Hobbyists aged 14 and up, and collectors of robot models, want a six-legged walking spider robot that lives on a sunny floor, recharges itself from the sun and can be programmed by radio. We sell it through specialist dealers, who demonstrate it, repair it and answer for it. It is a premium toy: walking and looks come before cost.

It should look like a small industrial machine: long silver legs, a dark solar back, red lamps at both ends, a few bright accents. It must notice a wall ahead or behind. While it charges, its legs must draw no power. A hand switch must stop all movement whatever the software does. Dealers must be able to change the battery, or a broken lower leg, with a screwdriver and without opening the body.

It is used indoors and on dry terraces, with hours of direct sun. It carries no load.

We are a small firm with our own assembly and test benches. We buy from toolmakers and moulders, foundries, sheet-metal, turning and milling shops, printing bureaux, spring, rubber and foam suppliers, painters and electronics assemblers.

| Item | Target or limit |
|---|---|
| Yearly volume | 3,000 |
| Mass, ready to walk | at most 1.75 kg |
| Space when standing | 450 x 450 mm, 210 mm high |
| Room under the belly when walking | at least 60 mm |
| Obstacle stepped over | 15 mm |
| Walking speed | at least 50 mm/s |
| Battery supply | 7.4 V nominal |
| Walking power and time | 15 W, 0.8 h on a charge |
| Full charge by sun | within 10 h of full sun |
| Full charge by adapter | within 10 h; 15 V, plug 5.5 x 2.1 mm |

The designer's answer:

**What one leg has to carry**

I size the legs for the full 1.75 kg, which is 17.2 N. The robot walks on three feet at a time, two on one side and one on the other. With the pair about 118 mm from the middle and the lone foot 150 mm out, the lone foot carries 118/268, or 44 %: 7.6 N. It stands up to 107 mm from its hip, so the lift joint needs 7.6 N x 0.107 m = 0.81 N m. The foot is then 38 mm outside the knee, which needs 0.29 N m. The swing axis is vertical, so its drive carries no weight.

The other load is a caught foot. If a 0.9 N m swing drive stalls with the foot 90 mm out, it pushes 10 N sideways on the foot.

**Three drives a leg, not two**

Two drives a leg would save six servos. But the foot would then swing on an arc: over a 50 mm stride at 107 mm it would skid 25²/(2 x 107) = 2.9 mm sideways. It also could not reach out to let the body down. With three, planted feet run straight.

The lift servo measures 40 x 20 x 21 mm and gives 1.0 N m rated, 2.2 stalled. Swing and knee share a slim servo of 31 x 12 x 17 mm, with 0.45 and 0.9 N m. All are serial-bus types for 7.4 V, ordered to these sizes. That is a supply risk, and their torque has to be proved on samples.

**Getting the legs out from under the body**

A straight thigh from hip to knee would rise at 35 degrees. Only 20 mm out from the middle hip its top would be at 145 mm, inside a hull whose underside is at 139. So the thigh is a boomerang: a level root whose top stays at 128 mm, then an arm that rises at 54 degrees. The root holds the lift servo, the arm the knee servo.

Swing and lift axes cross. A separate 25 mm link between them would lengthen the stance from 405 to about 454 mm, over the limit. Instead a yoke straddles the thigh, and its neck runs up through two flanged 10 x 15 x 4 bearings in a tower of the lower shell. The swing servo stands above, output down, inside the body.

The price is a short bearing pair, 8 mm between centres: 0.81 N m asks 101 N of each bearing, and a caught foot, 10 N at 137 mm below them, asks 171 N. The plastic tower gives a little, so the servo's output shaft takes part of this; how much has to be tested.

**A knee beside the thigh**

The shin hangs 16.5 mm to one side, on the fork cheek that holds the servo horn, so knee torque goes straight from horn to shin. A shin in line would have to take it round the end of the thigh through a bridge. Here the bridge carries no drive torque, only the loads that would tip the fork, to a second cheek that holds a 3 x 8 x 4 bearing. The fork is symmetric: turned over, it makes a leg of the other hand. All six legs use the same pieces, apart from a pair of lamps on one.

**Feet that feel the floor**

Each foot pin slides 2.5 mm in an acetal collar and presses a sealed micro switch. Daylight cannot upset it, as it could an optical sensor. The spring holds the pin out with 0.28 N/mm x 4 mm = 1.1 N and reaches 1.8 N at full travel; the switch adds about 1 N. The lightest planted foot carries 18 % of 15.2 N, or 2.7 N, so it does not quite press its pin home. Whether its switch closes in time has to be tested; if not, the spring must be softer.

**Sitting down to charge**

Brakes on the drives would add mass and current. Instead the robot steps out to a reach of 200 mm, lowers itself onto four belly rests and cuts the servo supply. With six feet down, rising takes 17.2/6 x 0.2 = 0.57 N m of each lift servo. The foot is then up to 141 mm outside the knee, which needs 0.40 N m, close to its rating of 0.45; if the feet share the load too unevenly, it needs a stronger servo or taller rests. On three feet at that reach the lone leg would need 1.5 N m, above its rating, so the controller moves the feet out one at a time.

If power fails while it stands, each thigh settles on a stop pad of its yoke at 16 degrees.

**Sun, battery and stop switch**

Walking for 0.8 h at 15 W takes 12 Wh. A two-cell 2 Ah pack holds 14.8 Wh. Two 6 V, 1.1 W panels in series take up most of the deck and feed a charger that tracks their best voltage. The adapter socket feeds the same charger from behind a rubber cap.

All 18 servos stalled draw 6 x 2.1 + 12 x 0.9 = 23.4 A, or 26.6 A on a full battery at 8.4 V. With the logic's 0.5 A that is 27.1 A, under the 30 A fuse if samples confirm the stall currents. One deck slider switches the logic. The other opens the gate circuit of the servo supply without asking the controller. A distance sensor looks out at each end through a flat, clear pane.

**Materials and processes**

At 3,000 robots there are 18,000 of each leg piece, which pays for moulds; printing would cost more a piece and need finishing before paint. So shells and limbs are injection moulded, with draft and even walls: 2 mm in the body, 1.6 in the limbs.

The upper shell is ASA, because it lies in the sun. Lower shell and limbs are PC-ABS for toughness; the limbs are painted silver. Yoke, coupler, fork and thigh spine are PA6-GF30, because drive torque or the stop load passes through them. Bearing seats in the hip towers are reamed after moulding.

The chassis plate is 2 mm aluminium, laser cut and tapped, and gives the six swing servos one flat seat. Foot pins are turned. Rubber feet, pads, cap and grommets are pressed from EPDM.

**Leads**

One four-core harness a leg leaves the hull through a grommet behind the hip, with a loop for the swing, and serves both thigh servos. Only the two thin cores of the foot switch cross the knee, and they unplug at the shin.

**Assembly and service**

Legs are built complete and pushed up into the hull; the couplers go on from above. Power board, chassis plate, swing servos and control board follow in layers. Each swing servo has slotted lugs, finds its coupler in view and is then screwed down. The deck closes with four screws from below.

The battery comes last, through a door with three screws. A shin comes off with four screws and one plug. Changing a whole leg does mean opening the body.

**Check against the brief**

- Mass: met on an estimate of 1.55 kg, limit 1.75; to be weighed.
- Space: met standing, about 340 x 410 mm and 187 mm high, within 450 x 450 and 210. Parked with its feet out it is about 510 mm long.
- Belly room: met, 81 mm to the rests, 78 with the foot pins pressed in; 60 is asked.
- Obstacle: met by the gait, for what lies across the path. A foot rises 20 mm before it travels and sinks only over its new foothold; less 2.5 mm of pin travel, that leaves 17.5 mm all the way, for 15. But if the lone leg's lift drive gives 1.3 degrees under load, the spare 2.5 mm is gone: that has to be measured, and the step made higher to suit, and wider, because the thigh already rises to 14 of its 15 degrees. On an arc of the same height it would clear only 11.6 mm a quarter of the way along. As it rises, the foot also swings 45 mm out to the side: straight up, the thigh would have to rise up to 24 degrees, and it may rise 15. So a foot can still catch on something that stands close beside it.
- Speed: met by the gait, 50 mm in 0.9 s, or 56 mm/s; whether the robot itself walks at 50 mm/s with this step has to be tested.
- Supply: met, 7.4 V.
- Power and time: to be tested; 0.8 h uses 81 % of the pack.
- Sun: to be tested; 14.8 Wh / (2.2 W x 0.85) = 7.9 h, before losses in hot panels and the last, slow part of the charge. How hot the battery gets in the closed hull has to be worked out too.
- Adapter: socket 5.5 x 2.1 mm as asked; time to be tested; 2 Ah at 0.3 A is 6.7 h, plus the slow end of the charge.
- Stop switch, wall sensing, programming by radio and parking without leg power: provided, to be tested. The stop slider lets a standing robot sink; whether that counts as stopped has to be settled with those who set the brief; if not, the lift and knee drives need brakes.
- Battery and lower-leg change: provided, to be tried by a dealer.
- Looks: met as drawn, with silver legs, dark solar deck, red lamps at both ends, yellow and orange accents.
- Volume: suits the tools. Cost: not costed.

Weak spots remain. Neighbouring legs share room, so the controller must keep them apart. The thigh's stop strip can spring 1 mm inward onto the servo, which lets the thigh rise some 4 degrees past its stop; clearance to the hull there is to be tested. A middle leg near the end of its swing may touch the hull first; its stop must then act earlier, or the hull be shown to take the load. Hips and knees have shielded bearings but no seals, so wet ground is out.

design.py (build123d, millimetres) builds the pieces and their assembly, and ends with product, the parts list, where each made piece names the folder of its shop programs. Its other words: bodies: what moves as one, the first standing still; joins: how the copies of a body hold; joints: a tree, each at 0 in the pose drawn; stops: copies that meet at the end of a range; followers: pushed along until they touch; springs: their two ends; cables: drawn only; order: each copy with the way it comes from, and how far; show: about six seconds of the product at work; yearly: how many are made in a year; spec: the ratings, loads, sizes and flows of such a product; drives: what moves each axis; balances: it walks, flies, swims or balances. Part 1 of 3:

FILE: design.py
"""Six-legged solar spider robot with 18 serial-bus servos. The nose is toward -y, the robot's left toward +x."""
import math
from functools import cache

from build123d import *


DRAFT = 1  # degrees, on moulded ribs, posts and walls, where no other is given
GAP = 0.1  # round a part that lies in a pocket
LEAD_IN = 0.4  # chamfer at the mouth of a seat
PRESS = 0.05  # a seat is this much smaller than its bearing
CRUSH = 0.1  # crush ribs reach this far into what they grip, on each side
SHUT_OFF = 4  # degrees, where the halves of a mould shut on each other

# ---- Skeleton
HIP_Z = 115  # height of the lift axes, which cross the swing axes
ROOT_L, ARM_L, ELBOW, ELBOW_R = 37, 63, 54, 24  # thigh: level root, rising arm, the angle and the radius between them
SHIN_L = 171  # knee axis to the centre of the ball
SHIN_OFFSET = 16.5  # the shin runs beside the thigh
TANG_DROP, SHIN_DROP, PIN_DROP = 34, 32, 45  # in stance the tang points below level; ball and foot pin point below the tang
BALL_D = 11
# All six legs are built from the same pieces
# hip x, y; heading from +x; reach of the foot; side of the shin (1: right, looking outward); swing range from this heading
LEGS = {
    "left front": (42, -60, -77, 144, -1, (-1, 89)),
    "left middle": (46, 0, -5, 135, -1, (-40, 50)),
    "left rear": (42, 60, 75, 147, 1, (-88, 2)),
    "right front": (-42, -60, -115, 133, 1, (-77, 13)),
    "right middle": (-55, -16, -118, 157, 1, (-89, 1)),
    "right rear": (-42, 60, 125, 141, -1, (-23, 67)),
}
LIFT_RANGE, KNEE_RANGE = (-75, 15), (-28, 62)  # from the stance with a level root
LIFT_STOP = 16  # without power each thigh settles on its yoke here, before it meets the hull

# ---- Servos, horns and bearings
LIFT_SERVO = (40, 20, 21, (18, 24))  # length, width, height along the axis, tapped holes from the axis
SLIM_SERVO = (31, 12, 17, (14, 20))
SERVO_LUG, SERVO_LUG_AT, LUG_SLOT_L = (7, 1.6), (17, 9.2), 4  # of a swing servo: width and thickness; its screws, from the axis
TOWER_D, TOWER_H, PIVOT_D, PIVOT_H = 10, 1.6, 4.4, 0.5  # collar on both faces; pivot boss on the back one
SPLINE_D, SPLINE_TEETH, SPLINE_H, OUTPUT_L = 5.9, 25, 2.5, 9.5  # 25T servo spline, screw M3
HORN_R, HORN_TIP_R, HORN_ARM, HORN_T, HORN_GAP = 4.5, 2.5, 8, 3, 0.3
IDLER, IDLER_FLANGE = (3, 8, 4), (9.5, 0.9)  # F693: bore, outside, width; diameter and width of the flange
NECK_BEARING, NECK_FLANGE = (10, 15, 4), (16.5, 0.8)  # F6700
END_PLAY = 0.2  # keeps the scatter of the mouldings from loading a neck's bearings along their axis
SEAT_CHAMFER = 0.3  # at the mouths of the bearings' seats
M2_CLEAR, M25_CLEAR, M3_CLEAR = 2.4, 2.9, 3.4
SMALL_PILOT, LARGE_PILOT, PIN_DRAFT = 1.75, 2.3, 0.6  # for 2.2 and 2.9 thread-forming screws; the draft of their core pins

# ---- Thigh and shin. Rows: distance along the limb, inner edge, outer edge, half width, inner and outer corner radius
LIMB_WALL, LIMB_DRAFT = 1.6, 1.5
THIGH_ROWS = [(0, -13.2, 13.2, 12.2, 4.2, 4.2), (29, -13.2, 13.2, 12.2, 4.2, 4.2), (45, -12.5, 10.5, 12.1, 9, 7), (60, -12.8, 10, 11.7, 10, 7.5),
              (75, -11, 9.6, 10.8, 6.5, 5), (90, -8.6, 8.6, 10.3, 3.6, 3.6)]
SHIN_ROWS = [(0, -7, 7.5, 8.8, 4, 4), (12, -11, 10.3, 10.1, 6, 4), (28, -13.8, 11, 11, 8, 4), (52, -15.5, 11, 11.5, 8.5, 4),
             (74, -15, 10.5, 11.5, 8.5, 4), (95, -12.5, 9.6, 11.2, 5, 3.5), (109, -9.2, 9, 10.6, 4, 3.5)]
LIMB_SPANS = {"thigh": (24.8, 47.4, 68), "shin": (28, 52, 80)}  # where one patch of the skin meets the next
STRIP_T, WEB_T = 2.2, 1.6  # the dark strip along each limb, and its web
STRIPS = {"thigh": [(11, 94, 6)], "shin": [(40, 105.5, 5.5), (9, 42, 2.2)]}  # from, to, half width
KNUCKLE_R, KNUCKLE_L, KNUCKLE_HALF = 8.8, 9, 10.2
THIGH_SCREWS = [(44, -1), (61, -1)]  # along, across
SHIN_SCREWS = [(68.5, -1), (94, -6)]
RIB_T, RIB_Z = 1.1, 5.4
BOSS_D, WELL_D, WELL_BOSS_D, HEAD_Z, PILOT_Z, SPIGOT_Z = 5, 4.6, 7.2, 5.3, 8.3, 2  # screws that close a limb
FIELDS = [(10.5, 105, 2.6, 5.6), (7, 105, None, 2.4)]  # sunk lattice field and rail groove: from, to, inner rim, outer rim
FIELD_DEPTH, RAIL_GROOVE = 0.6, 1.2
# Openings in the flanks of a shin, by their corners along and across it. One pattern serves all six legs
LATTICE = [[(19.5, -8.5), (21.7, -8.8), (24, 4.2), (21.8, 4.2)], [(29.8, -10), (32, -10.3), (29.7, 4.3), (27.5, 4.3)],
           [(35.5, -10.3), (41, -10.8), (35, -1)], [(39.5, 4.2), (47, -9), (50.5, -3.5), (61, -1), (62.5, 4.2)],
           [(53, -11.5), (64, -11.5), (63.5, -9.3), (54.5, -8)], [(68, -11.5), (74, -11.2), (71, -6.5)],
           [(78.5, -10.6), (80.7, -10.4), (76.7, 4), (74.5, 4)], [(86.5, -9.8), (88.7, -9.4), (83, 3.6), (80.8, 3.7)],
           [(99.8, -6.8), (101.8, -6.4), (97.5, 2.8), (95.5, 3)]]
SHIN_WEB = (19, 82)
SHIN_SEAMS, SEAM_SIZE, SHIN_TONGUE = (24, 56), (0.9, 0.5), (40.5, 56, 1.7, 0.6)  # across the outer face; the rib on the strip: from, to, half width, height
# Notches in the inner seam: place, size along the seam and across it
LAMP_NOTCH, KNEE_NOTCH, SOCKET_NOTCH = (28, (6, 3.2)), (81, (1.5, 1.45)), (6, (6, 3.2))  # the one under the knee pinches the foot's lead
KNEE_SOCKET = (5.4, 5.4, 3.1)  # in the shin, for that lead's plug
ROOT_NOTCH = (200, (9, 5.4))  # where the harness enters the thigh: angle about the lift axis, size

# ---- Knee fork
FORK_R, FORK_END, FORK_END_HALF, FORK_TOP, FORK_FLOOR, FORK_WALL = 9, 15.3, 6, 19.5, 15, 1.8
CHEEK, BRIDGE_HALF, BRIDGE_FLANK = (7.8, 17.8, 5.4), 4.8, 12.7  # a second cheek (radius, end, half width there) on a bridge carries the idler bearing
BRIDGE_LEVELS = [(-11.6, 9.5, 17.2, 3), (-7, 10.3, 17.5, 3), (4, 10.3, 17.5, 3), (7.3, 9.6, 15.2, 1), (16, 9.6, 15, 1)]  # height, inner and outer edge, corner radius
BRIDGE_CORE = (13.6, 2.7, 5)  # keeps its wall even: x, diameter and height of its tip
KNUCKLE_LEVELS = [(0, 2.2), (2.4, 0.8), (5.5, 0.05), (8.9, 0.3)]  # height above the inner face, inset
CHEEK_LEVELS = [(0, 0), (2.2, 0.6), (4, 2)]
CAP_LEVELS = [(0, 0.3), (1.8, 1.1), (3.3, 2.7), (4, 4.6)]
TANG_END, TANG_HALF, TANG_T, TANG_SCREWS = 33.5, 4.5, 5, (21.5, 30)
SHIN_START = 15.5
CAP_LIP, PRY_SLOT = 2, (4, 1.4, 0.8)

# ---- Hip yoke and swing coupler, heights from the lift axis
YOKE_R, YOKE_HALF, YOKE_GAP, YOKE_UNDER, YOKE_TOP = 17.6, 10, 12.7, 16.5, 20
HORN_SEAT, YOKE_SCREW_SEAT, STOP_PAD = 16.7, 6.2, (7.5, 9.8, 11)  # the stop's face: from, to, width
NECK_D, NECK_Z, BEARING_PITCH, SHOULDER_D = 9.94, 21, 8, 11.6
NECK_TOP = NECK_Z + BEARING_PITCH + NECK_BEARING[2]
FLATS, FLATS_H, NECK_PRESS, INSERT_D, INSERT_L = 7.4, 3.8, 0.06, 3.5, 4
COUPLER_D, COUPLER_HUB_D, COUPLER_WEB, COUPLER_BORE = 13, 10.6, 5.6, 4.9
SPLINE_PRESS, SPLINE_END_GAP = 0.02, 0.4  # on the radius; at both ends of the servo's spline in its coupler

# ---- Foot, heights from the centre of the ball
PIN_D, PIN_TIP_D, PIN_FROM, STUD_D, STUD_FROM = 10.5, 8.5, 4, 4, -2
COLLAR_FROM, ANKLE, COLLAR_D, COLLAR_TIP_D = 31, 53, 16.5, 14.5
PIN_SHOULDER, FOOT_TRAVEL, SPRING_TOP = 40, 2.5, 50
STEM_D, STEM_TOP, CLIP_GROOVE, CLIP_T = 5, 63.5, 4, 0.7
COLLAR_NECK_D, COLLAR_NECK_H, COLLAR_FLANGE_D, COLLAR_TOP = 9, 6, 12, 61
COLLAR_BEADS, BEAD_GRIP = (0.9, 5.2), 0.04  # up the neck, where the shin's end wall and bulkhead close on it
SPRING_D, SPRING_WIRE, SPRING_FREE, SPRING_COILS = 7, 0.5, 14, 7
FOOT_SWITCH, BUTTON_D, BUTTON_OUT, BUTTON_STROKE = (5.3, 8.3, 7), 2, 3.3, 3  # sealed switch; its button lies on the pin's end
FOOT_SWITCH_Z = STEM_TOP + BUTTON_OUT

# ---- Body. Profiles: inset from the plan outline, height, corner radius
BODY_W, BODY_L, CORNER_R, BOW_SIDE, BOW_END = 144, 198, 46, 2, 2.5
WALL = 2
FLOOR_Z, WAIST_Z, SHOULDER_Z, LEDGE_Z, DECK_Z = 139, 151, 163, 183, 187
LOWER_PROFILE = [(30, FLOOR_Z, 0), (2.9, FLOOR_Z, 3), (2.4, WAIST_Z, 0)]
WAIST_FACE = [(2.4, WAIST_Z, 0), (2.3, 153.5, 0), (1.9, 153.8, 0), (1.7, 160.7, 0), (1.1, 161, 0), (1, SHOULDER_Z, 0)]
WAIST_BACK = [(2.2, SHOULDER_Z, 0), (2.3, 164.6, 0), (3.6, 164.6, 0), (3.9, 152.6, 0), (6.2, 151.8, 0), (6.1, 149.4, 0), (4.8, 149.4, 0), (4.55, WAIST_Z, 0)]  # lips
UPPER_PROFILE = [(0, SHOULDER_Z, 0), (0.3, 167, 5), (3.2, 174.2, 3), (8.1, 176, 0.8), (8.4, LEDGE_Z, 4), (20.6, LEDGE_Z, 0), (20.8, DECK_Z, 0), (25, DECK_Z, 0)]
BEZEL_PROFILE = [(13.5, LEDGE_Z, 0), (13.6, 184.2, 0.6), (18.8, 187.2, 2.5), (20.4, 187.2, 0), (20.5, LEDGE_Z, 0)]
BAND_FOOT = [(12.5, 173.9, 0), (2.5, 173.9, 0), (2.8, 176.6, 1.6), (6.7, 177.4, 0)]  # of both yellow bands
NOSE_BAND, TAIL_BAND = [(6.9, 184.1, 5), (12.2, 184.1, 0)], [(6.8, 180.6, 1.4), (12.2, 180.6, 0)]
NOSE_BAND_FROM, TAIL_BAND_FROM = 60, 68
BAND_PEG, PEG_D, PEG_Z = (20, 5), 1.8, 173.6  # peg: x, inset
KEEL_TOP, KEEL_BOTTOM, KEEL_Z, KEEL_R, HIP_CLEAR = (66, 124), (63, 106), 113, 11, 22
SUMP, SUMP_Z, SUMP_RIBS, DRAIN_D = 24, 95, (4, 2.2, 0.7), 2  # ribs on its front: x, width, height
DOOR, DOOR_GAP, DOOR_RIM, DOOR_EAR = (38.6, 58.6), 0.2, (1.3, 7), 7  # rim: thickness, height
DOOR_SCREWS, LEAD_GROOVE = [(24, -18), (24, 18), (-24, -3)], (3, 0.8)  # the groove takes the charging lead past the battery
HIP_TOWER_D, REAM_STOCK = 19.6, 0.5
GROMMET_R, GROMMET_HOLE, GROMMET_SLOT = 17, (6.2, 13), (1.1, 4.6)  # behind each hip; the hole passes the leg's plug
PLATE_Z, PLATE_T, PLATE_CENTRE, PLATE_LUG_R = 158.5, 2, (56, 120), 5.5
PLATE_THREAD = 2.5  # M2.5
PLATE_SEAT, PLATE_SHORT = 28, 8  # under a swing servo: width; it ends short of the hip's axis, and leaves the coupler in view
PLATE_POSTS = [(x, y) for x in (-38, 38) for y in (-35, 35)]
PLATE_WINDOWS = [(0, 0, 42, 56), (0, -51, 25, 36), (0, 51, 25, 36)]
SHELL_SCREWS, SHELL_JOINT_Z = [(0, -82), (0, 82), (-51, 37), (51, 37)], 166
POST_D, SHELL_WELL_D = 6.2, 6.6
CONTROL_SCREWS = [(x, y) for x in (-16.5, 16.5) for y in (-42.5, 41)]
POWER_SCREWS, POWER_Z, POWER_POST_D = [(x, y) for x in (-21.2, 21.2) for y in (-42.5, 41)], 144.4, 5.6
POWER_BOARD, CONTROL_BOARD, BOARD_T, BOARD_R, SPACER_H, SOCKET_PITCH = (50, 92), (40, 92), 1.6, 3, 4, 14
WIRE_PITCH, WIRE_DRILL = 7.2, 3  # the battery lead is soldered through the power board
# Sockets on the two boards: the mouths of those at an edge or on the underside, the middles of the upright ones
SOCKET_ROWS = {1: ("left front", "left swing", "left middle", "left rear"), -1: ("right front", "right middle", "right swing", "right rear")}
POWER_SOCKETS = {**{name: (side * POWER_BOARD[0] / 2, k * SOCKET_PITCH) for side, row in SOCKET_ROWS.items() for k, name in enumerate(row, -2)},
                 "battery": (0, -42), "thermistor": (-6, 30), "charger": (6, 30), "solar": (2, 46), "charge lamp": (-9, 46), "link": (4, 6)}
CONTROL_SOCKETS = {"link": (20, 15), "solar": (11, 33), "stop slider": (-11, 33), "logic slider": (11, -33),
                   **{f"{where} {what}": (x, end * y) for where, end in (("front", -1), ("rear", 1))
                      for what, x, y in (("ranger", 0, 41.5), ("left lamp", 9, 41.5), ("right lamp", -9, 41.5), ("panel", -1, 33))}}
BATTERY, BATTERY_PAD, BATTERY_PLUG, BATTERY_PLUG_Y = (35, 55, 24), (20, 30, 5.6), (24, 16, 8), -43
BATTERY_Z = KEEL_Z + WALL
PANEL, PANEL_SEAM, PANEL_HOLE = (86, 62, 2), 2, (45, 8.5)  # the hole passes the lead's plug: y, diameter
TAPE, TAPE_W, TAPE_R = (85, 61, 0.5), 6, 2  # a closed frame under each panel's edge, which seals the lead's hole
TRAY_Z = DECK_Z - PANEL[2] - TAPE[2]
WINDOWS = [[(-50, 166.6), (-26, 166.6), (-33, 172)], [(-10.2, 169.2), (-8.5, 166.4), (-5.8, 167), (-7.4, 169.2), (-5.8, 171.4), (-8.5, 172)],
           [(9, 169), (17, 165.8), (25, 169), (17, 172.2)]]
WINDOW_STRIP, WINDOW_BACK = (-52, 27, 165, 172.2), [(3.4, 150, 0), (3.6, 167, 5), (6.5, 172.4, 0), (6.7, 185, 0)]  # behind the panes: extent, profile
DIAMOND_Y, PANE_T = 97.3, 1.2  # the diamond is flat, and square to the ranger behind it
RANGER, RANGER_AT, RANGER_NOSE, RANGER_PORTS = (12, 3, 7), (17, -89.2, 169), (5.8, 2.6), (3, 1.8, 0.3)  # ports: pitch, diameter, air gap
SLIDER, SLIDER_X, SLIDER_SLOPE, SLIDER_STEM = (9, 21, 3), 57.5, 0.3, (3.6, 4.2, 1.8)
SCOOP = (55, 50, 0.8)  # for the finger, in the edge below each slider: angle, radius, depth
OVERTRAVEL = 0.1  # of a slider, past each detent of its switch
SHIELD_OUTLINE, SHIELD_FACE = [(-42, 162.8), (-28, 151.4), (28, 151.4), (42, 162.8)], [(0.7, WAIST_Z, 0), (-0.1, SHOULDER_Z, 0)]

# ---- Slide switches under the sliders
SLIDE_SWITCH_L = 8.5  # body length along the travel
SLIDE_SWITCH_W = 3.7  # body width
SLIDE_SWITCH_H = 3.5  # body height, along the lever
SLIDE_SWITCH_TURN = 0  # 0: lever up from the board, 90: lever level with the board
SLIDE_SWITCH_MID = 1.75  # height of the body's middle above the board
SLIDE_SWITCH_LEVER = 3  # how far the lever stands out
SLIDE_SWITCH_LEVER_X = 2  # lever size along the travel
SLIDE_SWITCH_LEVER_Y = 1.5  # lever size across
SLIDE_SWITCH_TRAVEL = 2  # travel from one position to the next
SLIDE_SWITCH_WAYS = 2  # positions
SLIDE_SWITCH_PINS = [[-2.5, 0], [0, 0], [2.5, 0]]  # pins' places on the board, x and y
SLIDE_SWITCH_PEGS = []  # x of the frame's solder legs, if it has them
SLIDE_SWITCH_PIN = 0.6  # pin width

# ---- Lamps and belly fittings
POD_AT, POD_TOE, POD_Z = (18, 73), 11, 107  # each pod hangs from this point of the floor; height of its seam there
POD_PLAN = [(-17, 0), (-14, 6), (-6, 8), (8, 9.6), (19, 10.5), (26.5, 7.5), (30, 0)]  # half outline at the seam, x forward
POD_SLOPE, POD_WALL = 0.27, 1.6
# rise from the seam, scale along and across, shift forward, share of the seam's slope
HOOD_LEVELS = [(0, 1, 1, 0, 1), (5, 0.92, 0.96, 1.3, 0.85), (10, 0.76, 0.85, 4.2, 0.55), (13, 0.59, 0.66, 6.4, 0.3)]
FITTING_LEVELS = [(0, 1, 1, 0, 1), (-6, 0.97, 0.97, 0, 0.8), (-12, 0.89, 0.88, 0, 0.5), (-16.5, 0.74, 0.68, 0.5, 0.2), (-18.5, 0.56, 0.42, 1, 0)]
LAMP_Z, LAMP_R, LAMP_X = 125, 6.5, 27
CHIMNEY, POD_SCREW_X, POD_WIRE_X, POD_JOINT = (16.4, 12), -2.6, 3.9, (13, 6)
POD_SPIGOT_D, WIRE_HOLE_D = 7.4, 5  # the hole passes the lamp's plug, JST SH, 3 x 2.8
LENS_D, LENS_CENTRE, LENS_SPIGOT, LED_D = 12, 4, (8, 2), 5
SIDE_LAMP, BRACKET_X, BRACKET_W, BRACKET_T, BRACKET_BEND, LAMP_CUP_L = (31, 9), 27, 7, 6, 11, 8
BRACKET_GROOVE, LUG_T = (2, 3), 2.4
REST_Y, REST_T, REST_SCREW_X, REST_KEY_X = 37, 14, 15.5, 24
REST_PROFILE = [(7, 0, 0), (7.8, -32, 7), (22, -32, 7), (28.6, -9, 5), (29, 0, 0)]
PAD, PAD_DOWN = (13, 8, 1.4), 9.3  # its centre, down the slanted face
CANISTER_Y, CANISTER_Z = 14, 100  # aft of the middle and low, to clear the right middle hip
CANISTER_L, CANISTER_R = 47, (11, 12.5)
CANISTER_SPIGOT, CANISTER_SADDLES = (8.6, 4.5, 4), (-16, -22.5, -27)  # spigot, whose bore passes the lead's plug: diameter, offset, length
SOCKET_RIM, SOCKET_RECESS, SOCKET_THREAD = 3.5, (15, 5), 8
CAP_D, CAP_T, CAP_PROUD = 18.6, 1.6, 0.5
CAP_BEAD, NAIL_NOTCH = (0.1, 1.6), (8, 1.4)  # squeeze and height of the cap's sealing bead; width of the notch, and its room under the cap's lip
CHARGE_LENS, CHARGE_LENS_AT, LENS_WALL = (10, 32, 11), (-61, 20), 1.4

KNEE = Vector(ROOT_L, 0) + Vector(ARM_L, 0).rotate(Axis.Z, ELBOW)
KNEE_FRAME = Location(KNEE, (0, 0, ELBOW))  # x along the rising arm
FOOT = Vector(SHIN_L, 0).rotate(Axis.Z, -SHIN_DROP)
FOOT_SIDE = Location(FOOT, (0, 0, 90 - PIN_DROP))  # y up the pin
FOOT_FRAME = FOOT_SIDE * Rot(-90, 0, 0)  # z up the pin
UP = (Align.CENTER, Align.CENTER, Align.MIN)
DOWN = (Align.CENTER, Align.CENTER, Align.MAX)
SLOPE = math.tan(math.radians(DRAFT))


# ---- Shapes that several pieces share
def peg(d, z0, z1, at=(0, 0), draft=DRAFT):
    """A round post or core pin, d across at z0, that narrows toward z1 (widens, if the draft is negative)."""
    plane, h = Plane((*at, z0), z_dir=(0, 0, z1 - z0)), abs(z1 - z0)
    return Solid.make_cone(d / 2, d / 2 - h * math.tan(math.radians(draft)), h, plane) if draft else Solid.make_cylinder(d / 2, h, plane)


def slab(x, y, z0, z1, at=(0, 0), r=0, draft=DRAFT):
    """A rib or pocket, x by y at z0, that narrows toward z1."""
    less = abs(z1 - z0) * math.tan(math.radians(draft))
    with BuildPart() as block:
        for z, inset in ((z0, 0), (z1, less)):
            with BuildSketch(Plane.XY.offset(z)), Locations(at):
                RectangleRounded(x - 2 * inset, y - 2 * inset, r - inset) if r else Rectangle(x - 2 * inset, y - 2 * inset)
        loft(ruled=True)
    return block.part


def countersink(d, head, z, at=(0, 0)):
    """A 90 degree seat whose rim lies at z, open upward."""
    return Solid.make_cone(d / 2, head / 2 + 1, (head - d) / 2 + 1, Plane((*at, z - (head - d) / 2)))


def mouth(d, z, way, at=(0, 0)):
    """The chamfer of a seat that begins at z and runs up (1) or down (-1)."""
    return peg(d + 2 * SEAT_CHAMFER, z, z + way * (SEAT_CHAMFER + GAP), at, 45)


def rounded_line(points):
    """A line through (x, y, corner radius)."""
    corners, edges = [Vector(p[0], p[1]) for p in points], []
    last = corners[0]
    for a, b, c, (_, _, r) in zip(corners, corners[1:], corners[2:], points[1:]):
        u, v = (a - b).normalized(), (c - b).normalized()
        back = r / math.tan(math.radians(u.get_angle(v)) / 2)
        edges.append(Edge.make_line(last, b + u * back))
        last = b + v * back
        if r:
            edges.append(Edge.make_tangent_arc(b + u * back, -u, last))
    return [*edges, Edge.make_line(last, corners[-1])]


def teardrop(r, length, tip_r):
    """The hull of a circle at the origin and a smaller one at x = length."""
    lean = Vector(0, 1).rotate(Axis.Z, -math.degrees(math.asin((r - tip_r) / length)))
    a, b = lean * r, Vector(length, 0) + lean * tip_r
    return Face(Wire([Edge.make_line(a, b), Edge.make_three_point_arc(b, (length + tip_r, 0), (b.X, -b.Y)),
                      Edge.make_line((b.X, -b.Y), (a.X, -a.Y)), Edge.make_three_point_arc((a.X, -a.Y), (-r, 0), a)]))


def horn_slot(z, depth, entry=0):
    """The pocket of a servo horn, from z upward; with an entry, it is open on the side away from the arm."""
    with BuildPart() as slot:
        with BuildSketch(Plane.XY.offset(z)):
            add(teardrop(HORN_R + 0.05, HORN_ARM, HORN_TIP_R + 0.05))
            if entry:
                Polygon((0, HORN_R), (-entry, HORN_R + 0.6), (-entry, -HORN_R - 0.6), (0, -HORN_R), align=None)
        extrude(amount=depth)
    return slot.part


def idler_seat(z, reach=6):
    """Bore and flange recess of an idler bearing whose inner face lies at z, from below."""
    flange, bore = z - IDLER[2] + IDLER_FLANGE[1], IDLER[1] - PRESS
    return [peg(bore, z + 0.5, flange, draft=0), mouth(bore, flange, 1), peg(IDLER_FLANGE[0] + 0.3, flange, flange - reach, draft=-DRAFT)]


def row_at(rows, s):
    """The row at s, on curves that pass through the rows and never overshoot them."""
    s = min(max(s, rows[0][0]), rows[-1][0])
    rates = [[(v - u) / (b[0] - a[0]) for u, v in zip(a, b)] for a, b in zip(rows, rows[1:])]
    slopes = [rates[0], *([2 * p * q / (p + q) if p * q > 0 else 0 for p, q in zip(a, b)] for a, b in zip(rates, rates[1:])), rates[-1]]
    k = max(i for i, row in enumerate(rows[:-1]) if row[0] <= s)
    h = rows[k + 1][0] - rows[k][0]
    t = (s - rows[k][0]) / h
    return [(1 + 2 * t) * (1 - t) ** 2 * a + t * (1 - t) ** 2 * h * p + t * t * (3 - 2 * t) * b + t * t * (t - 1) * h * q
            for a, b, p, q in zip(rows[k], rows[k + 1], slopes[k], slopes[k + 1])][1:]


@cache
def centre_line(limb):
    if limb == "thigh":
        return Wire(rounded_line([(0, 0, 0), (ROOT_L, 0, ELBOW_R), (KNEE.X, KNEE.Y, 0)]))
    ankle = (FOOT_FRAME * Pos(0, 0, ANKLE)).position
    return Edge.make_bezier((SHIN_START, 0), (ankle.X + ankle.Y / math.tan(math.radians(PIN_DROP)), 0), ankle)


def along(limb, s, across=0):
    """The frame at s on a limb's centre line: x along it, y outward, z across the leg."""
    line = centre_line(limb)
    t = min(max(s / line.length, 0), 1)
    return Location(Plane(line @ t, x_dir=line % t, z_dir=(0, 0, 1))) * Pos(s - t * line.length, across)


def spot(limb, s, across=0):
    return tuple(along(limb, s, across).position)[:2]


def limb_row(limb, s, wall=0):
    y0, y1, h, r0, r1 = row_at(THIGH_ROWS if limb == "thigh" else SHIN_ROWS, s)
    return y0 + wall, y1 - wall, h - wall, r0 - wall, r1 - wall


def half_section(y0, y1, h, r0, r1, below=0, draft=LIMB_DRAFT):
    """A limb's section on one side of its seam, drafted and rounded."""
    lean = math.tan(math.radians(draft))
    a, b = (y0 - lean * below, -below, 0), (y1 + lean * below, -below, 0)
    return Plane.YZ * Wire([*rounded_line([a, (y0 + lean * h, h, r0), (y1 - lean * h, h, r1), b]), Edge.make_line(b[:2], a[:2])])


def lofted(limb, start, end, row, below=0, lean=(DRAFT, DRAFT), draft=LIMB_DRAFT):
    """A half body through the sections row(s), span by span; its end faces lean in."""
    joints = [start, *[s for s in LIMB_SPANS[limb] if start + 6 < s < end - 6], end]
    section = lambda s: along(limb, s) * Rot(0, {start: lean[0], end: -lean[1]}.get(s, 0), 0) * half_section(*row(s), below, draft)
    faces = [Face(section(start)), Face(section(end))]
    for a, b in zip(joints, joints[1:]):
        faces += Shell.make_loft([section(s) for s in (a, *[a + (b - a) * k / 4 for k in (1, 2, 3)], b)]).faces()
    return Solid(Shell(faces)).clean()


@cache
def limb_body(limb, wall=0):
    """The skin of half a thigh or shin; with a wall, the room inside it."""
    below = 1 if wall else 0
    if limb == "shin":
        return lofted(limb, wall, centre_line(limb).length - wall, lambda s: limb_row(limb, s, wall), below)
    y0, y1, h, r0, r1 = limb_row(limb, 0, wall)
    barrel = Face(half_section(y0, y1, h, r0, r1, below)).split(Plane.XZ, Keep.BOTTOM)
    arm = lofted(limb, 0, centre_line(limb).length - KNUCKLE_L + 2 * below, lambda s: limb_row(limb, s, wall), below, (0, DRAFT))
    return arm.fuse(Solid.revolve(barrel, 180, Axis.Z))


@cache
def strip_notches(limb, more=0):
    """What a limb's outer wall leaves open for its dark strip."""
    edge = lambda s: limb_row(limb, s)[1]
    return [lofted(limb, start - 5 * GAP - more, end + GAP + more, lambda s: (edge(s) - 4 - k / 2 - more, edge(s) + 2 - k / 2 + more, half + GAP + more, 0.4, 0.4),
                   2 + k, (SHUT_OFF, SHUT_OFF), SHUT_OFF) for k, (start, end, half) in enumerate(STRIPS[limb])]


def strip_halves(limb):
    edge = lambda s: limb_row(limb, s)[1]
    return [lofted(limb, start, end, lambda s: (edge(s) - STRIP_T + k / 5, edge(s) - 0.1 - k / 5, half, 0.5, 0.8), lean=(SHUT_OFF, SHUT_OFF))
            for k, (start, end, half) in enumerate(STRIPS[limb])]


def cable_notches(limb, more=0):
    """Openings in the seam through which the harness passes."""
    notches = [(along(limb, s, limb_row(limb, s)[0]), size) for s, size in ((LAMP_NOTCH, KNEE_NOTCH) if limb == "thigh" else (SOCKET_NOTCH,))]
    if limb == "thigh":
        notches.append((Rot(0, 0, ROOT_NOTCH[0] - 90) * Pos(0, THIGH_ROWS[0][2] - 1), ROOT_NOTCH[1]))
    return [frame * slab(length + 2 * more, 5 if limb == "thigh" else 7.6, -1, width / 2 + more, draft=SHUT_OFF) for frame, (length, width) in notches]


def closing_boss(at, heads, face=None):
    """The boss of a screw that closes a limb, and its holes. It bears on a tang at the height face; without one, the two halves' bosses plug together."""
    top = 13
    if heads:
        low = WEB_T / 2 if face is None else face
        holes = [peg(WELL_D, HEAD_Z, top, at, -DRAFT), peg(M2_CLEAR, -1, HEAD_Z, at, 0)]
        return peg(WELL_BOSS_D, low, top, at, -DRAFT), holes + [peg(BOSS_D + 0.2, 0, SPIGOT_Z, at)] * (face is None)
    return peg(BOSS_D, -SPIGOT_Z if face is None else face, top, at, -0.6), [peg(SMALL_PILOT, -SPIGOT_Z if face is None else face, PILOT_Z, at, PIN_DRAFT)]


def boss_stock(limb):
    """Bosses and ribs reach into the middle of the wall."""
    return limb_body(limb, LIMB_WALL / 2).fuse(Solid.make_box(400, 400, 4, Plane((-100, -200, -4.5))))


def servo_outline(size, more=0):
    """A servo seen along its axis: round about the output, its tail toward -x."""
    r, tail = size[1] / 2 + more, size[1] / 2 - size[0] - more
    return Face(Wire([*rounded_line([(0, r, 0), (tail, r, 1), (tail, -r, 1), (0, -r, 0)]), Edge.make_three_point_arc((0, -r), (r, 0), (0, r))]))


def servo_pocket(size, z1):
    """The room of a servo from the seam up to z1."""
    return Solid.make_loft([Pos(0, 0, z) * servo_outline(size, GAP / 2 + (z1 - z) * SLOPE * 0.6).outer_wire() for z in (-1, z1)], ruled=True)


# ---- Leg
THIGH_SERVOS = [(LIFT_SERVO, Rot(0, 0, 180)), (SLIM_SERVO, KNEE_FRAME)]


@cache
def thigh_shell():
    with BuildPart() as shell:
        add(limb_body("thigh"))
        add(limb_body("thigh", LIMB_WALL), mode=Mode.SUBTRACT)
        with BuildPart():  # two ribs and a pad seat each servo
            for size, frame in THIGH_SERVOS:
                add([frame * slab(RIB_T, 30, RIB_Z, 13, (-x, 0), draft=-DRAFT) for x in (size[3][0] - 2, size[0] - size[1] / 2 - 0.8)])
                add(frame * peg(BOSS_D + 0.6, size[2] / 2, 13, (-size[3][1], 0), 0))
            add([frame * servo_pocket(size, size[2] / 2) for size, frame in THIGH_SERVOS], mode=Mode.SUBTRACT)
            add(boss_stock("thigh"), mode=Mode.INTERSECT)
        holes = [peg(TOWER_D + 2 * GAP, 5, 14, draft=0), *cable_notches("thigh")]
        for size, frame in THIGH_SERVOS:
            screw = (-size[3][1], 0)
            holes += [frame * peg(M2_CLEAR, 5, 14, screw, 0), frame * countersink(M2_CLEAR, 4.5, size[2] / 2 + LIMB_WALL, screw)]
        add(holes + strip_notches("thigh"), mode=Mode.SUBTRACT)
    return shell.part


def closed_by(shell, limb, bosses):
    """A half shell with the bosses of the screws that close it."""
    with BuildPart() as half:
        add([boss for boss, _ in bosses])
        add(boss_stock(limb), mode=Mode.INTERSECT)
        add(shell)
        add([hole for _, holes in bosses for hole in holes], mode=Mode.SUBTRACT)
    return half.part


def thigh_half(heads):
    return closed_by(thigh_shell(), "thigh", [closing_boss(spot("thigh", *place), heads) for place in THIGH_SCREWS])


def make_thigh_right():
    return thigh_half(True)


def make_thigh_left():
    with BuildPart() as half:
        add(thigh_half(False))
        mirror(about=Plane.XY, mode=Mode.REPLACE)
    return half.part


def make_thigh_spine():
    """The dark strip on the thigh, with the knuckle that straps the knee servo."""
    with BuildPart() as spine:
        for z, inset in ((0, 0), (KNUCKLE_HALF / 2, 0.4), (KNUCKLE_HALF, 1.6)):
            with BuildSketch(Plane(KNEE_FRAME).offset(z)):
                add(servo_outline((KNUCKLE_L + KNUCKLE_R - GAP, 2 * KNUCKLE_R), -inset))
        loft()
        add(strip_halves("thigh"))
        add(KNEE_FRAME * Solid.make_loft([Pos(0, 0, z) * servo_outline(SLIM_SERVO, GAP / 2 + z * SLOPE * 0.6).outer_wire() for z in (-1, 13)], ruled=True), mode=Mode.SUBTRACT)
        with BuildSketch():  # lugs on the two bosses
            for s, across in THIGH_SCREWS:
                with Locations(along("thigh", s, across)):
                    Circle(WELL_BOSS_D / 2 + 0.6)
                    Rectangle(WELL_BOSS_D, limb_row("thigh", s)[1] - across - 1.4, align=(Align.CENTER, Align.MIN))
                    Circle(BOSS_D / 2 + GAP, mode=Mode.SUBTRACT)
        extrude(amount=WEB_T / 2)
        mirror(about=Plane.XY)
    return spine.part


def shin_end_openings(more=0):
    """The slot for the tang and the bore for the collar."""
    return [slab(8, 2 * (TANG_HALF + GAP + more), -1, TANG_T / 2 + GAP + more, (SHIN_START, 0), draft=0),
            FOOT_FRAME * peg(COLLAR_NECK_D + GAP + 2 * more, ANKLE - 2, ANKLE + COLLAR_NECK_H + 1, draft=0)]


def shin_field(start, end, *edges):
    """A field along the shin between two edges, each given as a function of the distance."""
    stations = [start + (end - start) * k / 10 for k in range(11)]
    inner, outer = (Edge.make_spline([Vector(spot("shin", s, edge(s))) for s in stations]) for edge in edges)
    return Face(Wire([inner, Edge.make_line(inner @ 1, outer @ 1), outer, Edge.make_line(outer @ 0, inner @ 0)]))


@cache
def shin_shell():
    with BuildPart() as shell:
        add(limb_body("shin"))
        add(limb_body("shin", LIMB_WALL), mode=Mode.SUBTRACT)
        with BuildPart(mode=Mode.SUBTRACT):
            for start, end, rim, rail in FIELDS:
                outer = lambda s: limb_row("shin", s)[1] - rail
                extrude(shin_field(start, end, lambda s: limb_row("shin", s)[0] + rim if rim else outer(s) - RAIL_GROOVE, outer), 15, (0, 0, 1))
            add(limb_body("shin", FIELD_DEPTH), mode=Mode.SUBTRACT)
        with BuildSketch(Plane.XY.offset(3)) as lattice:
            for opening in LATTICE:
                add(Face(Wire.make_polygon([spot("shin", *corner) for corner in opening])))
            fillet(lattice.vertices(), 0.6)
        extrude(amount=10, dir=(0, 0, 1), mode=Mode.SUBTRACT)
        add([along("shin", s, limb_row("shin", s)[1] + 1) * slab(SEAM_SIZE[0], 2 + 2 * SEAM_SIZE[1], -1, 13, draft=-0.8) for s in SHIN_SEAMS], mode=Mode.SUBTRACT)
        with BuildPart():  # the collar's bulkhead and the seat of the foot switch
            add(FOOT_SIDE * slab(26, 1.2, 0, 13, (0, ANKLE + COLLAR_NECK_H - 0.8), draft=-0.6))
            add(FOOT_SIDE * slab(FOOT_SWITCH[0] + 2.4, FOOT_SWITCH[2] + 2.4, 2.5, 13, (0, FOOT_SWITCH_Z + FOOT_SWITCH[2] / 2), draft=-DRAFT))
            add(FOOT_SIDE * slab(FOOT_SWITCH[0] - 1, FOOT_SWITCH[2] - 1, 2, 14, (0, FOOT_SWITCH_Z + FOOT_SWITCH[2] / 2)), mode=Mode.SUBTRACT)
            add(FOOT_SIDE * slab(FOOT_SWITCH[0] + GAP, FOOT_SWITCH[2] + GAP, 2, FOOT_SWITCH[1] / 2, (0, FOOT_SWITCH_Z + FOOT_SWITCH[2] / 2), draft=0), mode=Mode.SUBTRACT)
            add(boss_stock("shin"), mode=Mode.INTERSECT)
        add(shin_end_openings() + cable_notches("shin") + strip_notches("shin"), mode=Mode.SUBTRACT)
    return shell.part


def shin_half(heads):
    on_tang = [closing_boss((x, 0), heads, TANG_T / 2) for x in TANG_SCREWS]
    return closed_by(shin_shell(), "shin", on_tang + [closing_boss(spot("shin", *place), heads) for place in SHIN_SCREWS])


def make_shin_right():
    return shin_half(True)


def make_shin_left():
    with BuildPart() as half:
        add(shin_half(False))
        mirror(about=Plane.XY, mode=Mode.REPLACE)
    return half.part


def make_shin_strip():
    """The dark strip on the shin, with a web that backs the lattice."""
    with BuildPart() as strip:
        add(strip_halves("shin"))
        start, end, half, height = SHIN_TONGUE
        add(lofted("shin", start, end, lambda s: (limb_row("shin", s)[1] - 1, limb_row("shin", s)[1] + height, half, 0.3, 0.5), lean=(SHUT_OFF, SHUT_OFF)))
        extrude(shin_field(*SHIN_WEB, lambda s: limb_row("shin", s)[0] + LIMB_WALL + 0.5, lambda s: limb_row("shin", s)[1] - STRIP_T / 2), WEB_T / 2, (0, 0, 1))
        add(peg(BOSS_D + 2 * GAP, -1, WEB_T, spot("shin", *SHIN_SCREWS[0]), 0), mode=Mode.SUBTRACT)
        mirror(about=Plane.XY)
    return strip.part


def knuckle_outline(inset=0, size=(FORK_R, FORK_END, FORK_END_HALF)):
    """A cheek of the fork, seen along the knee axis."""
    r, end, half = (length - inset for length in size)
    lean = math.degrees(math.atan2(size[0] - size[2], size[1]))
    a = Vector(0, r).rotate(Axis.Z, -lean)
    corner = 3.5 - inset * 0.6
    flanks = rounded_line([(a.X, a.Y, 0), (end - 0.15, half, corner), (end, 0, 0), (end - 0.15, -half, corner), (a.X, -a.Y, 0)])
    return Face(Wire([*flanks, Edge.make_three_point_arc((a.X, -a.Y), (-r, 0), a)]))


def bridge_outline(inner, outer, corner):
    """The bridge's section; its slanted flanks clear the thigh when the knee is folded."""
    half = [(inner + 0.15, 0.7, 0.6), (BRIDGE_FLANK, BRIDGE_HALF, 1), (outer - 0.15, BRIDGE_HALF, corner)]
    return Face(Wire(rounded_line([(inner, 0, 0), *half, (outer, 0, 0), *[(x, -y, r) for x, y, r in reversed(half)], (inner, 0, 0)])))


def bridge_core(length=20):
    x, d, top = BRIDGE_CORE
    return peg(d, top, top - length, (x, 0), -DRAFT)


def make_knee_fork():
    """Symmetric about xz, so that it serves left and right legs."""
    face = SLIM_SERVO[2] / 2 + TOWER_H + PIVOT_H
    with BuildPart() as fork:
        with BuildPart():  # the two cheeks
            for z, inset in KNUCKLE_LEVELS:
                with BuildSketch(Plane.XY.offset(face + z)):
                    add(knuckle_outline(inset))
            loft()
            for z, inset in CHEEK_LEVELS:
                with BuildSketch(Plane.XY.offset(-face - z)):
                    add(knuckle_outline(inset, CHEEK))
            loft()
            with BuildSketch(Plane.YZ):  # draft on their inner faces
                Polygon((0, face), (-12, face + 0.13), (-12, -face - 0.13), (0, -face), (12, -face - 0.13), (12, face + 0.13), align=None)
            extrude(amount=20, both=True, mode=Mode.SUBTRACT)
        for z, *edges in BRIDGE_LEVELS:
            with BuildSketch(Plane.XY.offset(z)):
                add(bridge_outline(*edges))
        loft(ruled=True)
        with BuildSketch(Plane.XY.offset(SHIN_OFFSET)):  # tang
            with Locations((TANG_END, 0)):
                RectangleRounded(TANG_END - FORK_END + 4, 2 * TANG_HALF, 3, align=(Align.MAX, Align.CENTER))
        extrude(amount=TANG_T / 2, both=True)
        with Locations(*[(x, 0, SHIN_OFFSET) for x in TANG_SCREWS]):
            Cylinder(M2_CLEAR / 2, TANG_T, mode=Mode.SUBTRACT)
        for z, inset in ((FORK_FLOOR, FORK_WALL + 0.15), (FORK_TOP, FORK_WALL)):  # hollow of the knuckle
            with BuildSketch(Plane.XY.offset(z)):
                add(knuckle_outline(inset))
        loft(ruled=True, mode=Mode.SUBTRACT)
        add(horn_slot(face - 1, 1 - PIVOT_H + HORN_GAP + HORN_T, 12), mode=Mode.SUBTRACT)
        add([peg(M3_CLEAR, face, FORK_TOP, draft=0), *idler_seat(-face), bridge_core()], mode=Mode.SUBTRACT)
    return fork.part


def pry_slot(more=0):
    """Takes a screwdriver's blade under the cap's inboard end."""
    width, depth, height = PRY_SLOT
    return slab(2 * depth + 2 * more, width + 2 * more, 0, height + more, (CAP_LEVELS[0][1] - FORK_R, 0), draft=SHUT_OFF)


def make_knee_cap():
    with BuildPart() as cap:
        for z, inset in CAP_LEVELS:
            with BuildSketch(Plane.XY.offset(z)):
                add(knuckle_outline(inset))
        loft()
        for z, inset in ((0, GAP), (LEAD_IN - CAP_LIP, GAP + 0.04), (-CAP_LIP, LEAD_IN)):  # plug with six crush ribs
            with BuildSketch(Plane.XY.offset(z)):
                add(knuckle_outline(FORK_WALL + inset))
        loft(ruled=True)
        ribs = knuckle_outline(FORK_WALL + 0.5 - CRUSH).outer_wire()
        add([peg(1, 0, LEAD_IN - CAP_LIP, tuple(ribs @ ((k + 0.5) / 6))[:2], 2) for k in range(6)])
        with BuildSketch(Plane.XY.offset(-CAP_LIP)):
            add(knuckle_outline(FORK_WALL + 1.3))
        extrude(amount=CAP_LIP + 1.2, dir=(0, 0, 1), mode=Mode.SUBTRACT)
        add(pry_slot(), mode=Mode.SUBTRACT)
    return cap.part


YOKE_SIDE = Location(Plane((0, 0, 0), x_dir=(0, 0, 1), z_dir=(0, 1, 0)))  # z along the lift axis toward the horn, x up


def yoke_gap(more=0):
    """The room for the thigh between the cheeks."""
    with BuildPart() as gap:
        with BuildSketch(Plane.YZ) as section:
            with Locations((0, YOKE_UNDER + more)):
                Trapezoid(2 * (YOKE_GAP + 0.12 + more), YOKE_UNDER + 3 * YOKE_HALF, 89.4, align=(Align.CENTER, Align.MAX))
            fillet(section.vertices().group_by(Axis.Y)[-1], 1.5)
        extrude(amount=2 * YOKE_R, both=True)
    return gap.part


def make_hip_yoke():
    face = LIFT_SERVO[2] / 2 + TOWER_H + PIVOT_H
    with BuildPart() as yoke:
        with BuildSketch(Plane.XZ):  # a barrel about the swing axis
            with BuildLine():
                add(rounded_line([(YOKE_R, 0, 0), (YOKE_R - 0.3, YOKE_TOP, 4.5), (0, YOKE_TOP, 0), (0, -YOKE_HALF - 1, 0), (YOKE_R - 0.3, -YOKE_HALF - 1, 0), (YOKE_R, 0, 0)]))
            make_face()
        revolve()
        with BuildPart(mode=Mode.INTERSECT):  # cheeks, round about the lift axis
            for y, r in ((0, YOKE_HALF), (YOKE_R + 1, YOKE_HALF - (YOKE_R + 1) * SLOPE)):
                with BuildSketch(Plane.XZ.offset(y)), Locations((0, YOKE_TOP)):
                    SlotCenterToCenter(2 * YOKE_TOP, 2 * r, rotation=90)
            loft(ruled=True)
            mirror(about=Plane.XZ)
        add(yoke_gap(), mode=Mode.SUBTRACT)
        stop = math.radians(LIFT_STOP)
        land = [(x, (THIGH_ROWS[0][2] - GAP) / math.cos(stop) + x * math.tan(stop)) for x in STOP_PAD[:2]] + [(STOP_PAD[1], YOKE_UNDER + 1)]
        with BuildSketch(Plane.XZ):  # the pad that the thigh's spine stops on, for either hand
            Polygon(*land, *[(-x, z) for x, z in reversed(land)], align=None)
        extrude(amount=STOP_PAD[2] / 2, both=True)
        add([peg(SHOULDER_D, YOKE_TOP, NECK_Z, draft=0), peg(NECK_D, NECK_Z, NECK_TOP + FLATS_H, draft=0)])  # the neck slips into its bearings
        with Locations(*[(0, side * (FLATS / 2 + 2), NECK_TOP - 0.2) for side in (1, -1)]):
            Box(12, 4, 4, align=UP, mode=Mode.SUBTRACT)
        chamfer(yoke.faces().sort_by(Axis.Z)[-1].edges(), 0.4)
        top = NECK_TOP + FLATS_H
        add([peg(INSERT_D, top - INSERT_L, top, draft=0), peg(M25_CLEAR, top - INSERT_L, top - 8, draft=0), peg(3.6, YOKE_UNDER - 1, top - 10)], mode=Mode.SUBTRACT)
        add(YOKE_SIDE * horn_slot(face - 1, 1 - PIVOT_H + HORN_GAP + HORN_T, 12), mode=Mode.SUBTRACT)
        add([YOKE_SIDE * cut for cut in (peg(M3_CLEAR, face, YOKE_R + 1, draft=0), peg(YOKE_SCREW_SEAT, HORN_SEAT, YOKE_R + 1, draft=0), *idler_seat(-face))], mode=Mode.SUBTRACT)
    return yoke.part


COUPLER_H = PLATE_Z + PLATE_T - TOWER_H - SPLINE_END_GAP - HIP_Z - NECK_TOP


def make_swing_coupler():
    """Keeps the neck in its bearings. It is pressed on the neck's flats, and the servo's spline is pressed into it: it has no play."""
    with BuildPart() as coupler:
        add([peg(SHOULDER_D, END_PLAY, 0.8, draft=0), peg(COUPLER_D, COUPLER_WEB, 0.8), peg(COUPLER_HUB_D, COUPLER_WEB, COUPLER_H)])
        with BuildSketch(Plane.XY.offset(COUPLER_H)):
            add(spline_outline(-SPLINE_PRESS))
        extrude(amount=SPLINE_H, dir=(0, 0, -1), mode=Mode.SUBTRACT)
        add(peg(SPLINE_D + 0.3, COUPLER_H, COUPLER_H - 0.6, draft=45), mode=Mode.SUBTRACT)
        with BuildSketch():
            Circle((NECK_D - NECK_PRESS) / 2)
            Rectangle(12, FLATS - NECK_PRESS, mode=Mode.INTERSECT)
        extrude(amount=FLATS_H, mode=Mode.SUBTRACT)
        add([peg(M25_CLEAR, 0, COUPLER_H, draft=0), peg(COUPLER_BORE, COUPLER_WEB, COUPLER_H, draft=0)], mode=Mode.SUBTRACT)
    return coupler.part


def make_ankle_collar():
    guide, chamber, stem = PIN_D / 2 + 0.12, SPRING_D / 2 + 0.5, STEM_D / 2 + 0.12
    stop, flange = PIN_SHOULDER + FOOT_TRAVEL, ANKLE + COLLAR_NECK_H
    beads = [(COLLAR_NECK_D / 2 + (GAP / 2 + BEAD_GRIP) * (abs(z) < 0.5), ANKLE + at + z) for at in COLLAR_BEADS for z in (-0.5, -0.2, 0.2, 0.5)]
    with BuildPart() as collar:
        with BuildSketch(Plane.XZ):
            with BuildLine():
                add(rounded_line([(guide + 0.4, COLLAR_FROM, 0), (COLLAR_TIP_D / 2, COLLAR_FROM, 1), (COLLAR_D / 2, ANKLE, 0.6), (COLLAR_NECK_D / 2, ANKLE, 0)]))
                Polyline((COLLAR_NECK_D / 2, ANKLE), *beads, (COLLAR_NECK_D / 2, flange), (COLLAR_FLANGE_D / 2, flange), (COLLAR_FLANGE_D / 2, COLLAR_TOP),
                         (stem, COLLAR_TOP), (stem + 0.1, SPRING_TOP), (chamber + 0.3, SPRING_TOP), (chamber + 0.4, stop), (guide - 0.02, stop), (guide + 0.08, COLLAR_FROM + 0.3), (guide + 0.4, COLLAR_FROM))
            make_face()
        revolve()
    return collar.part

PIN_PROFILE = [(0, STUD_FROM), (STUD_D / 2 - 0.4, STUD_FROM), (STUD_D / 2, STUD_FROM + 0.4), (STUD_D / 2, PIN_FROM), (PIN_TIP_D / 2, PIN_FROM),
               (PIN_D / 2, COLLAR_FROM - FOOT_TRAVEL), (PIN_D / 2, PIN_SHOULDER - 0.3), (PIN_D / 2 - 0.3, PIN_SHOULDER), (STEM_D / 2, PIN_SHOULDER),
               (STEM_D / 2, STEM_TOP - 0.4), (STEM_D / 2 - 0.4, STEM_TOP), (0, STEM_TOP)]


def make_foot_pin():
    with BuildPart() as pin:
        with BuildSketch(Plane.XZ):
            Polygon(*PIN_PROFILE, align=None)
            with Locations((CLIP_GROOVE / 2, COLLAR_TOP)):  # groove for a DIN 6799 clip of size 4
                Rectangle(2, CLIP_T + 0.05, align=Align.MIN, mode=Mode.SUBTRACT)
        revolve()
    return pin.part


def make_foot_ball():
    with BuildPart() as ball:
        Sphere(BALL_D / 2)
        add(Solid.make_cone(BALL_D / 2 - 0.08, PIN_TIP_D / 2 + 0.2, PIN_FROM - 0.9, Plane((0, 0, 0.9))))
        split(bisect_by=Plane.XY.offset(PIN_FROM), keep=Keep.BOTTOM)
        add(peg(STUD_D + 0.06, STUD_FROM - 0.2, PIN_FROM, draft=0), mode=Mode.SUBTRACT)
    return ball.part


def make_foot_spring():
    with BuildPart() as spring:
        Cylinder(SPRING_D / 2, SPRING_TOP - PIN_SHOULDER, align=UP)
        Hole(SPRING_D / 2 - SPRING_WIRE)
    return spring.part


# ---- Body
HIPS = [leg[:2] for leg in LEGS.values()]
SWING_SERVO_Z = PLATE_Z + PLATE_T + SLIM_SERVO[2] / 2
SWING_SERVOS = [Pos(x, y, SWING_SERVO_Z) * Rot(0, 0, 0 if x > 0 else 180) * Rot(180, 0, 0) for x, y in HIPS]  # output down, tail inward
SWING_SCREWS = [tuple((frame * Pos(-SERVO_LUG_AT[0], side * SERVO_LUG_AT[1])).position)[:2] for frame in SWING_SERVOS for side in (-1, 1)]
MID_HEADINGS = [leg[2] + sum(leg[5]) / 2 for leg in LEGS.values()]
GROMMETS = [Pos(*hip, FLOOR_Z) * Rot(0, 0, heading) * Pos(-GROMMET_R, 0) for hip, heading in zip(HIPS, MID_HEADINGS)]
PODS = [Pos(side * POD_AT[0], end * POD_AT[1], POD_Z) * Rot(0, 0, end * (90 - side * POD_TOE)) for end in (-1, 1) for side in (1, -1)]
RESTS = [Pos(0, y, KEEL_Z) * Rot(0, 0, turn) for y in (-REST_Y, REST_Y) for turn in (0, 180)]
CANISTER = Location(Plane((-SUMP / 2, CANISTER_Y, CANISTER_Z), x_dir=(0, 0, 1), z_dir=(-1, 0, 0)))
PANELS = [(0, end * (PANEL[1] + PANEL_SEAM) / 2) for end in (-1, 1)]


def plan_at(frame, x):
    return tuple((frame * Pos(x, 0)).position)[:2]


@cache
def plan_arcs():
    """The body's outline, as centre, radius, start and sweep: bowed sides and ends between round corners."""
    cx, cy = BODY_W / 2 - CORNER_R - BOW_SIDE, BODY_L / 2 - CORNER_R - BOW_END
    side, end = (cy ** 2 + BOW_SIDE ** 2) / (2 * BOW_SIDE), (cx ** 2 + BOW_END ** 2) / (2 * BOW_END)
    a, b = math.degrees(math.asin(cy / side)), math.degrees(math.asin(cx / end))
    half = [(Vector(cx + BOW_SIDE - side, 0), side + CORNER_R, -a, 2 * a), (Vector(cx, cy), CORNER_R, a, 90 - a - b),
            (Vector(0, cy + BOW_END - end), end + CORNER_R, 90 - b, 2 * b), (Vector(-cx, cy), CORNER_R, 90 + b, 90 - a - b)]
    return half + [(-centre, r, start + 180, sweep) for centre, r, start, sweep in half]


def swept(profile):
    """The faces that a profile gives on its way round the body."""
    edges, faces = rounded_line([(-inset, z, r) for inset, z, r in profile]), []
    for centre, r, start, sweep in plan_arcs():
        out = Vector(1, 0).rotate(Axis.Z, start)
        plane = Plane(centre + out * r, x_dir=out, z_dir=out.cross(Vector(0, 0, 1)))
        faces += [Face.revolve(plane * edge, sweep, Axis(centre, (0, 0, 1))) for edge in edges]
    return faces


def ring(profile):
    return Solid(Shell(swept([*profile, profile[0]]))).clean()


def hull(profile):
    lids = [Face(Wire([Edge.make_circle(r - inset, Plane(centre + Vector(0, 0, z)), start, start + sweep) for centre, r, start, sweep in plan_arcs()]))
            for inset, z, _ in (profile[0], profile[-1])]
    return Solid(Shell(swept(profile) + lids)).clean()


def inside(profile, wall):
    """The same profile, one wall further in."""
    points = [Vector(p[0], p[1]) for p in profile]
    ways = [(b - a).normalized() for a, b in zip(points, points[1:])]
    result = []
    for p, (_, _, r), u, v in zip(points, profile, [ways[0], *ways], [*ways, ways[-1]]):
        q = p + Vector(u.Y + v.Y, -u.X - v.X) * (wall / (1 + u.dot(v)))
        result.append((q.X, q.Y, r and max(r + math.copysign(1, u.cross(v).Z) * wall, 0.5)))
    return result


@cache
def lower_body(wall=0):
    """Hull and keel; with a wall, the room inside them."""
    profile = inside(LOWER_PROFILE, wall)
    if wall:
        profile[-1] = (profile[-1][0] - 0.13, profile[-1][1] + 1, 0)
    over = 4
    with BuildPart() as body:
        for z in (KEEL_Z + wall, FLOOR_Z + over):
            share = (z - KEEL_Z) / (FLOOR_Z - KEEL_Z)
            with BuildSketch(Plane.XY.offset(z)):
                RectangleRounded(*[low + (high - low) * share - 2 * wall for low, high in zip(KEEL_BOTTOM, KEEL_TOP)], KEEL_R - wall)
        loft(ruled=True)
        fillet(body.edges().group_by(Axis.Z)[0], 3 - wall)
        add([peg(2 * (HIP_CLEAR + wall), KEEL_Z - 1, FLOOR_Z + over + 1, hip) for hip in HIPS], mode=Mode.SUBTRACT)
        add(hull(profile))
    return body.part


KEEL_SCREWS = [plan_at(rest, REST_SCREW_X) for rest in RESTS] + DOOR_SCREWS


def lower_shell_wells(more=0):
    """Holes that open downward: wells of the four shell screws, pilots of the rests' and the door's screws, hollows of the power board's posts, the battery's hatch."""
    return ([peg(SHELL_WELL_D + 2 * more, SHELL_JOINT_Z - WALL + more, FLOOR_Z - 1, at, -DRAFT) for at in SHELL_SCREWS]
            + [peg(SMALL_PILOT + 2 * more, KEEL_Z - 1, KEEL_Z + 8.3 + more, at, PIN_DRAFT) for at in KEEL_SCREWS]
            + [peg(3 + 2 * more, POWER_Z - 10.5 + more, KEEL_Z - 1, at, -PIN_DRAFT) for at in POWER_SCREWS]
            + [slab(*[size + 2 * DOOR_GAP + min(more, GAP) for size in DOOR], KEEL_Z, KEEL_Z + WALL, r=4 + DOOR_GAP, draft=SHUT_OFF / 2)])


def canister_port(more=0):
    return CANISTER * peg(CANISTER_SPIGOT[0] + 0.06 + 2 * more, -4, 1, (CANISTER_SPIGOT[1], 0), 0)


TOWER_FOOT, TOWER_TOP, TOWER_BORE = HIP_Z + NECK_Z + NECK_FLANGE[1], HIP_Z + NECK_TOP - NECK_FLANGE[1], NECK_BEARING[1] - PRESS


def saddles(places):
    """Ribs under the keel that the canister lies in."""
    with BuildPart() as ribs:
        add([slab(1.4, SUMP - 1, KEEL_Z + 1, CANISTER_Z + 6, (x, CANISTER_Y)) for x in places])
        add(CANISTER * Solid.make_cone(*[r + 0.05 for r in CANISTER_R], CANISTER_L), mode=Mode.SUBTRACT)
    return ribs.part


def tower_mouths():
    return [mouth(TOWER_BORE, z, way, hip) for hip in HIPS for z, way in ((TOWER_FOOT, 1), (TOWER_TOP, -1))]


def make_lower_shell():
    stock = FLOOR_Z + WALL / 2
    with BuildPart() as shell:
        add(lower_body())
        add(lower_body(WALL), mode=Mode.SUBTRACT)
        with BuildPart():  # gussets of the hip towers, and the ties of the power board's posts
            for hip, heading in zip(HIPS, MID_HEADINGS):
                gussets = [Pos(*hip) * Rot(0, 0, heading + turn) * slab(7, 1.3, stock + 0.5, TOWER_TOP - 1, (HIP_TOWER_D / 2 + 2.5, 0)) for turn in (-110, 0, 110)]
                add([gusset for gusset in gussets if abs(gusset.center().X) < BODY_W / 2 - 10])  # none between a tower and the wall close by
            add([Pos(x, y) * Rot(0, 0, math.copysign(40, x * y)) * slab(5, 3, KEEL_Z + 1.5, FLOOR_Z, (math.copysign(2.5, x), 0)) for x, y in POWER_SCREWS])
            add(lower_body(WALL / 2), mode=Mode.INTERSECT)
        add(saddles(CANISTER_SADDLES[1:]))
        for hip in HIPS:  # each tower is reamed through for two flanged bearings
            add([peg(HIP_TOWER_D, stock, TOWER_TOP, hip), peg(HIP_TOWER_D - 0.4, stock, TOWER_FOOT, hip, 3)])
        add([peg(POST_D, PLATE_Z, stock, at, -DRAFT) for at in PLATE_POSTS] + [peg(SHELL_WELL_D + 3.4, SHELL_JOINT_Z, stock, at, -DRAFT) for at in SHELL_SCREWS])
        add([peg(POWER_POST_D, POWER_Z, KEEL_Z + 1.5, at, -DRAFT) for at in POWER_SCREWS])
        add([peg(BOSS_D, KEEL_Z + 1, KEEL_Z + 9.6, at) for at in KEEL_SCREWS] + [rest * slab(1.2, REST_T - 2 * POD_WALL - 1.2, 1, -1.5, (REST_KEY_X, 0)) for rest in RESTS])
        holes = lower_shell_wells() + tower_mouths() + [peg(TOWER_BORE, TOWER_FOOT, TOWER_TOP, hip, 0) for hip in HIPS]
        holes += [peg(LARGE_PILOT, PLATE_Z, FLOOR_Z + 4, at, PIN_DRAFT) for at in PLATE_POSTS] + [peg(3.2, SHELL_JOINT_Z - 3, SHELL_JOINT_Z, at, 0) for at in SHELL_SCREWS]
        holes += [peg(SMALL_PILOT, POWER_Z, POWER_Z - 9, at, PIN_DRAFT) for at in POWER_SCREWS]
        holes += [grommet * slab(*GROMMET_HOLE, -0.5, WALL + 0.5, r=0.8, draft=0) for grommet in GROMMETS]
        through = [(3.06, CHARGE_LENS_AT)] + [(d, plan_at(pod, x)) for pod in PODS for d, x in ((M2_CLEAR, POD_SCREW_X), (POD_SPIGOT_D + 2 * GAP, POD_WIRE_X))]
        add(holes + [peg(d, FLOOR_Z - 0.5, FLOOR_Z + WALL + 0.5, at, 0) for d, at in through], mode=Mode.SUBTRACT)
    return shell.part


def sump_body(wall=0):
    """With a wall, the room inside it."""
    with BuildPart() as sump:
        add(slab(SUMP - 2 * wall, SUMP - 2 * wall, KEEL_Z + wall + 1, SUMP_Z + wall, (0, CANISTER_Y), 6 - wall))
        fillet(sump.edges().group_by(Axis.Z)[0], 5 - wall)
    return sump.part
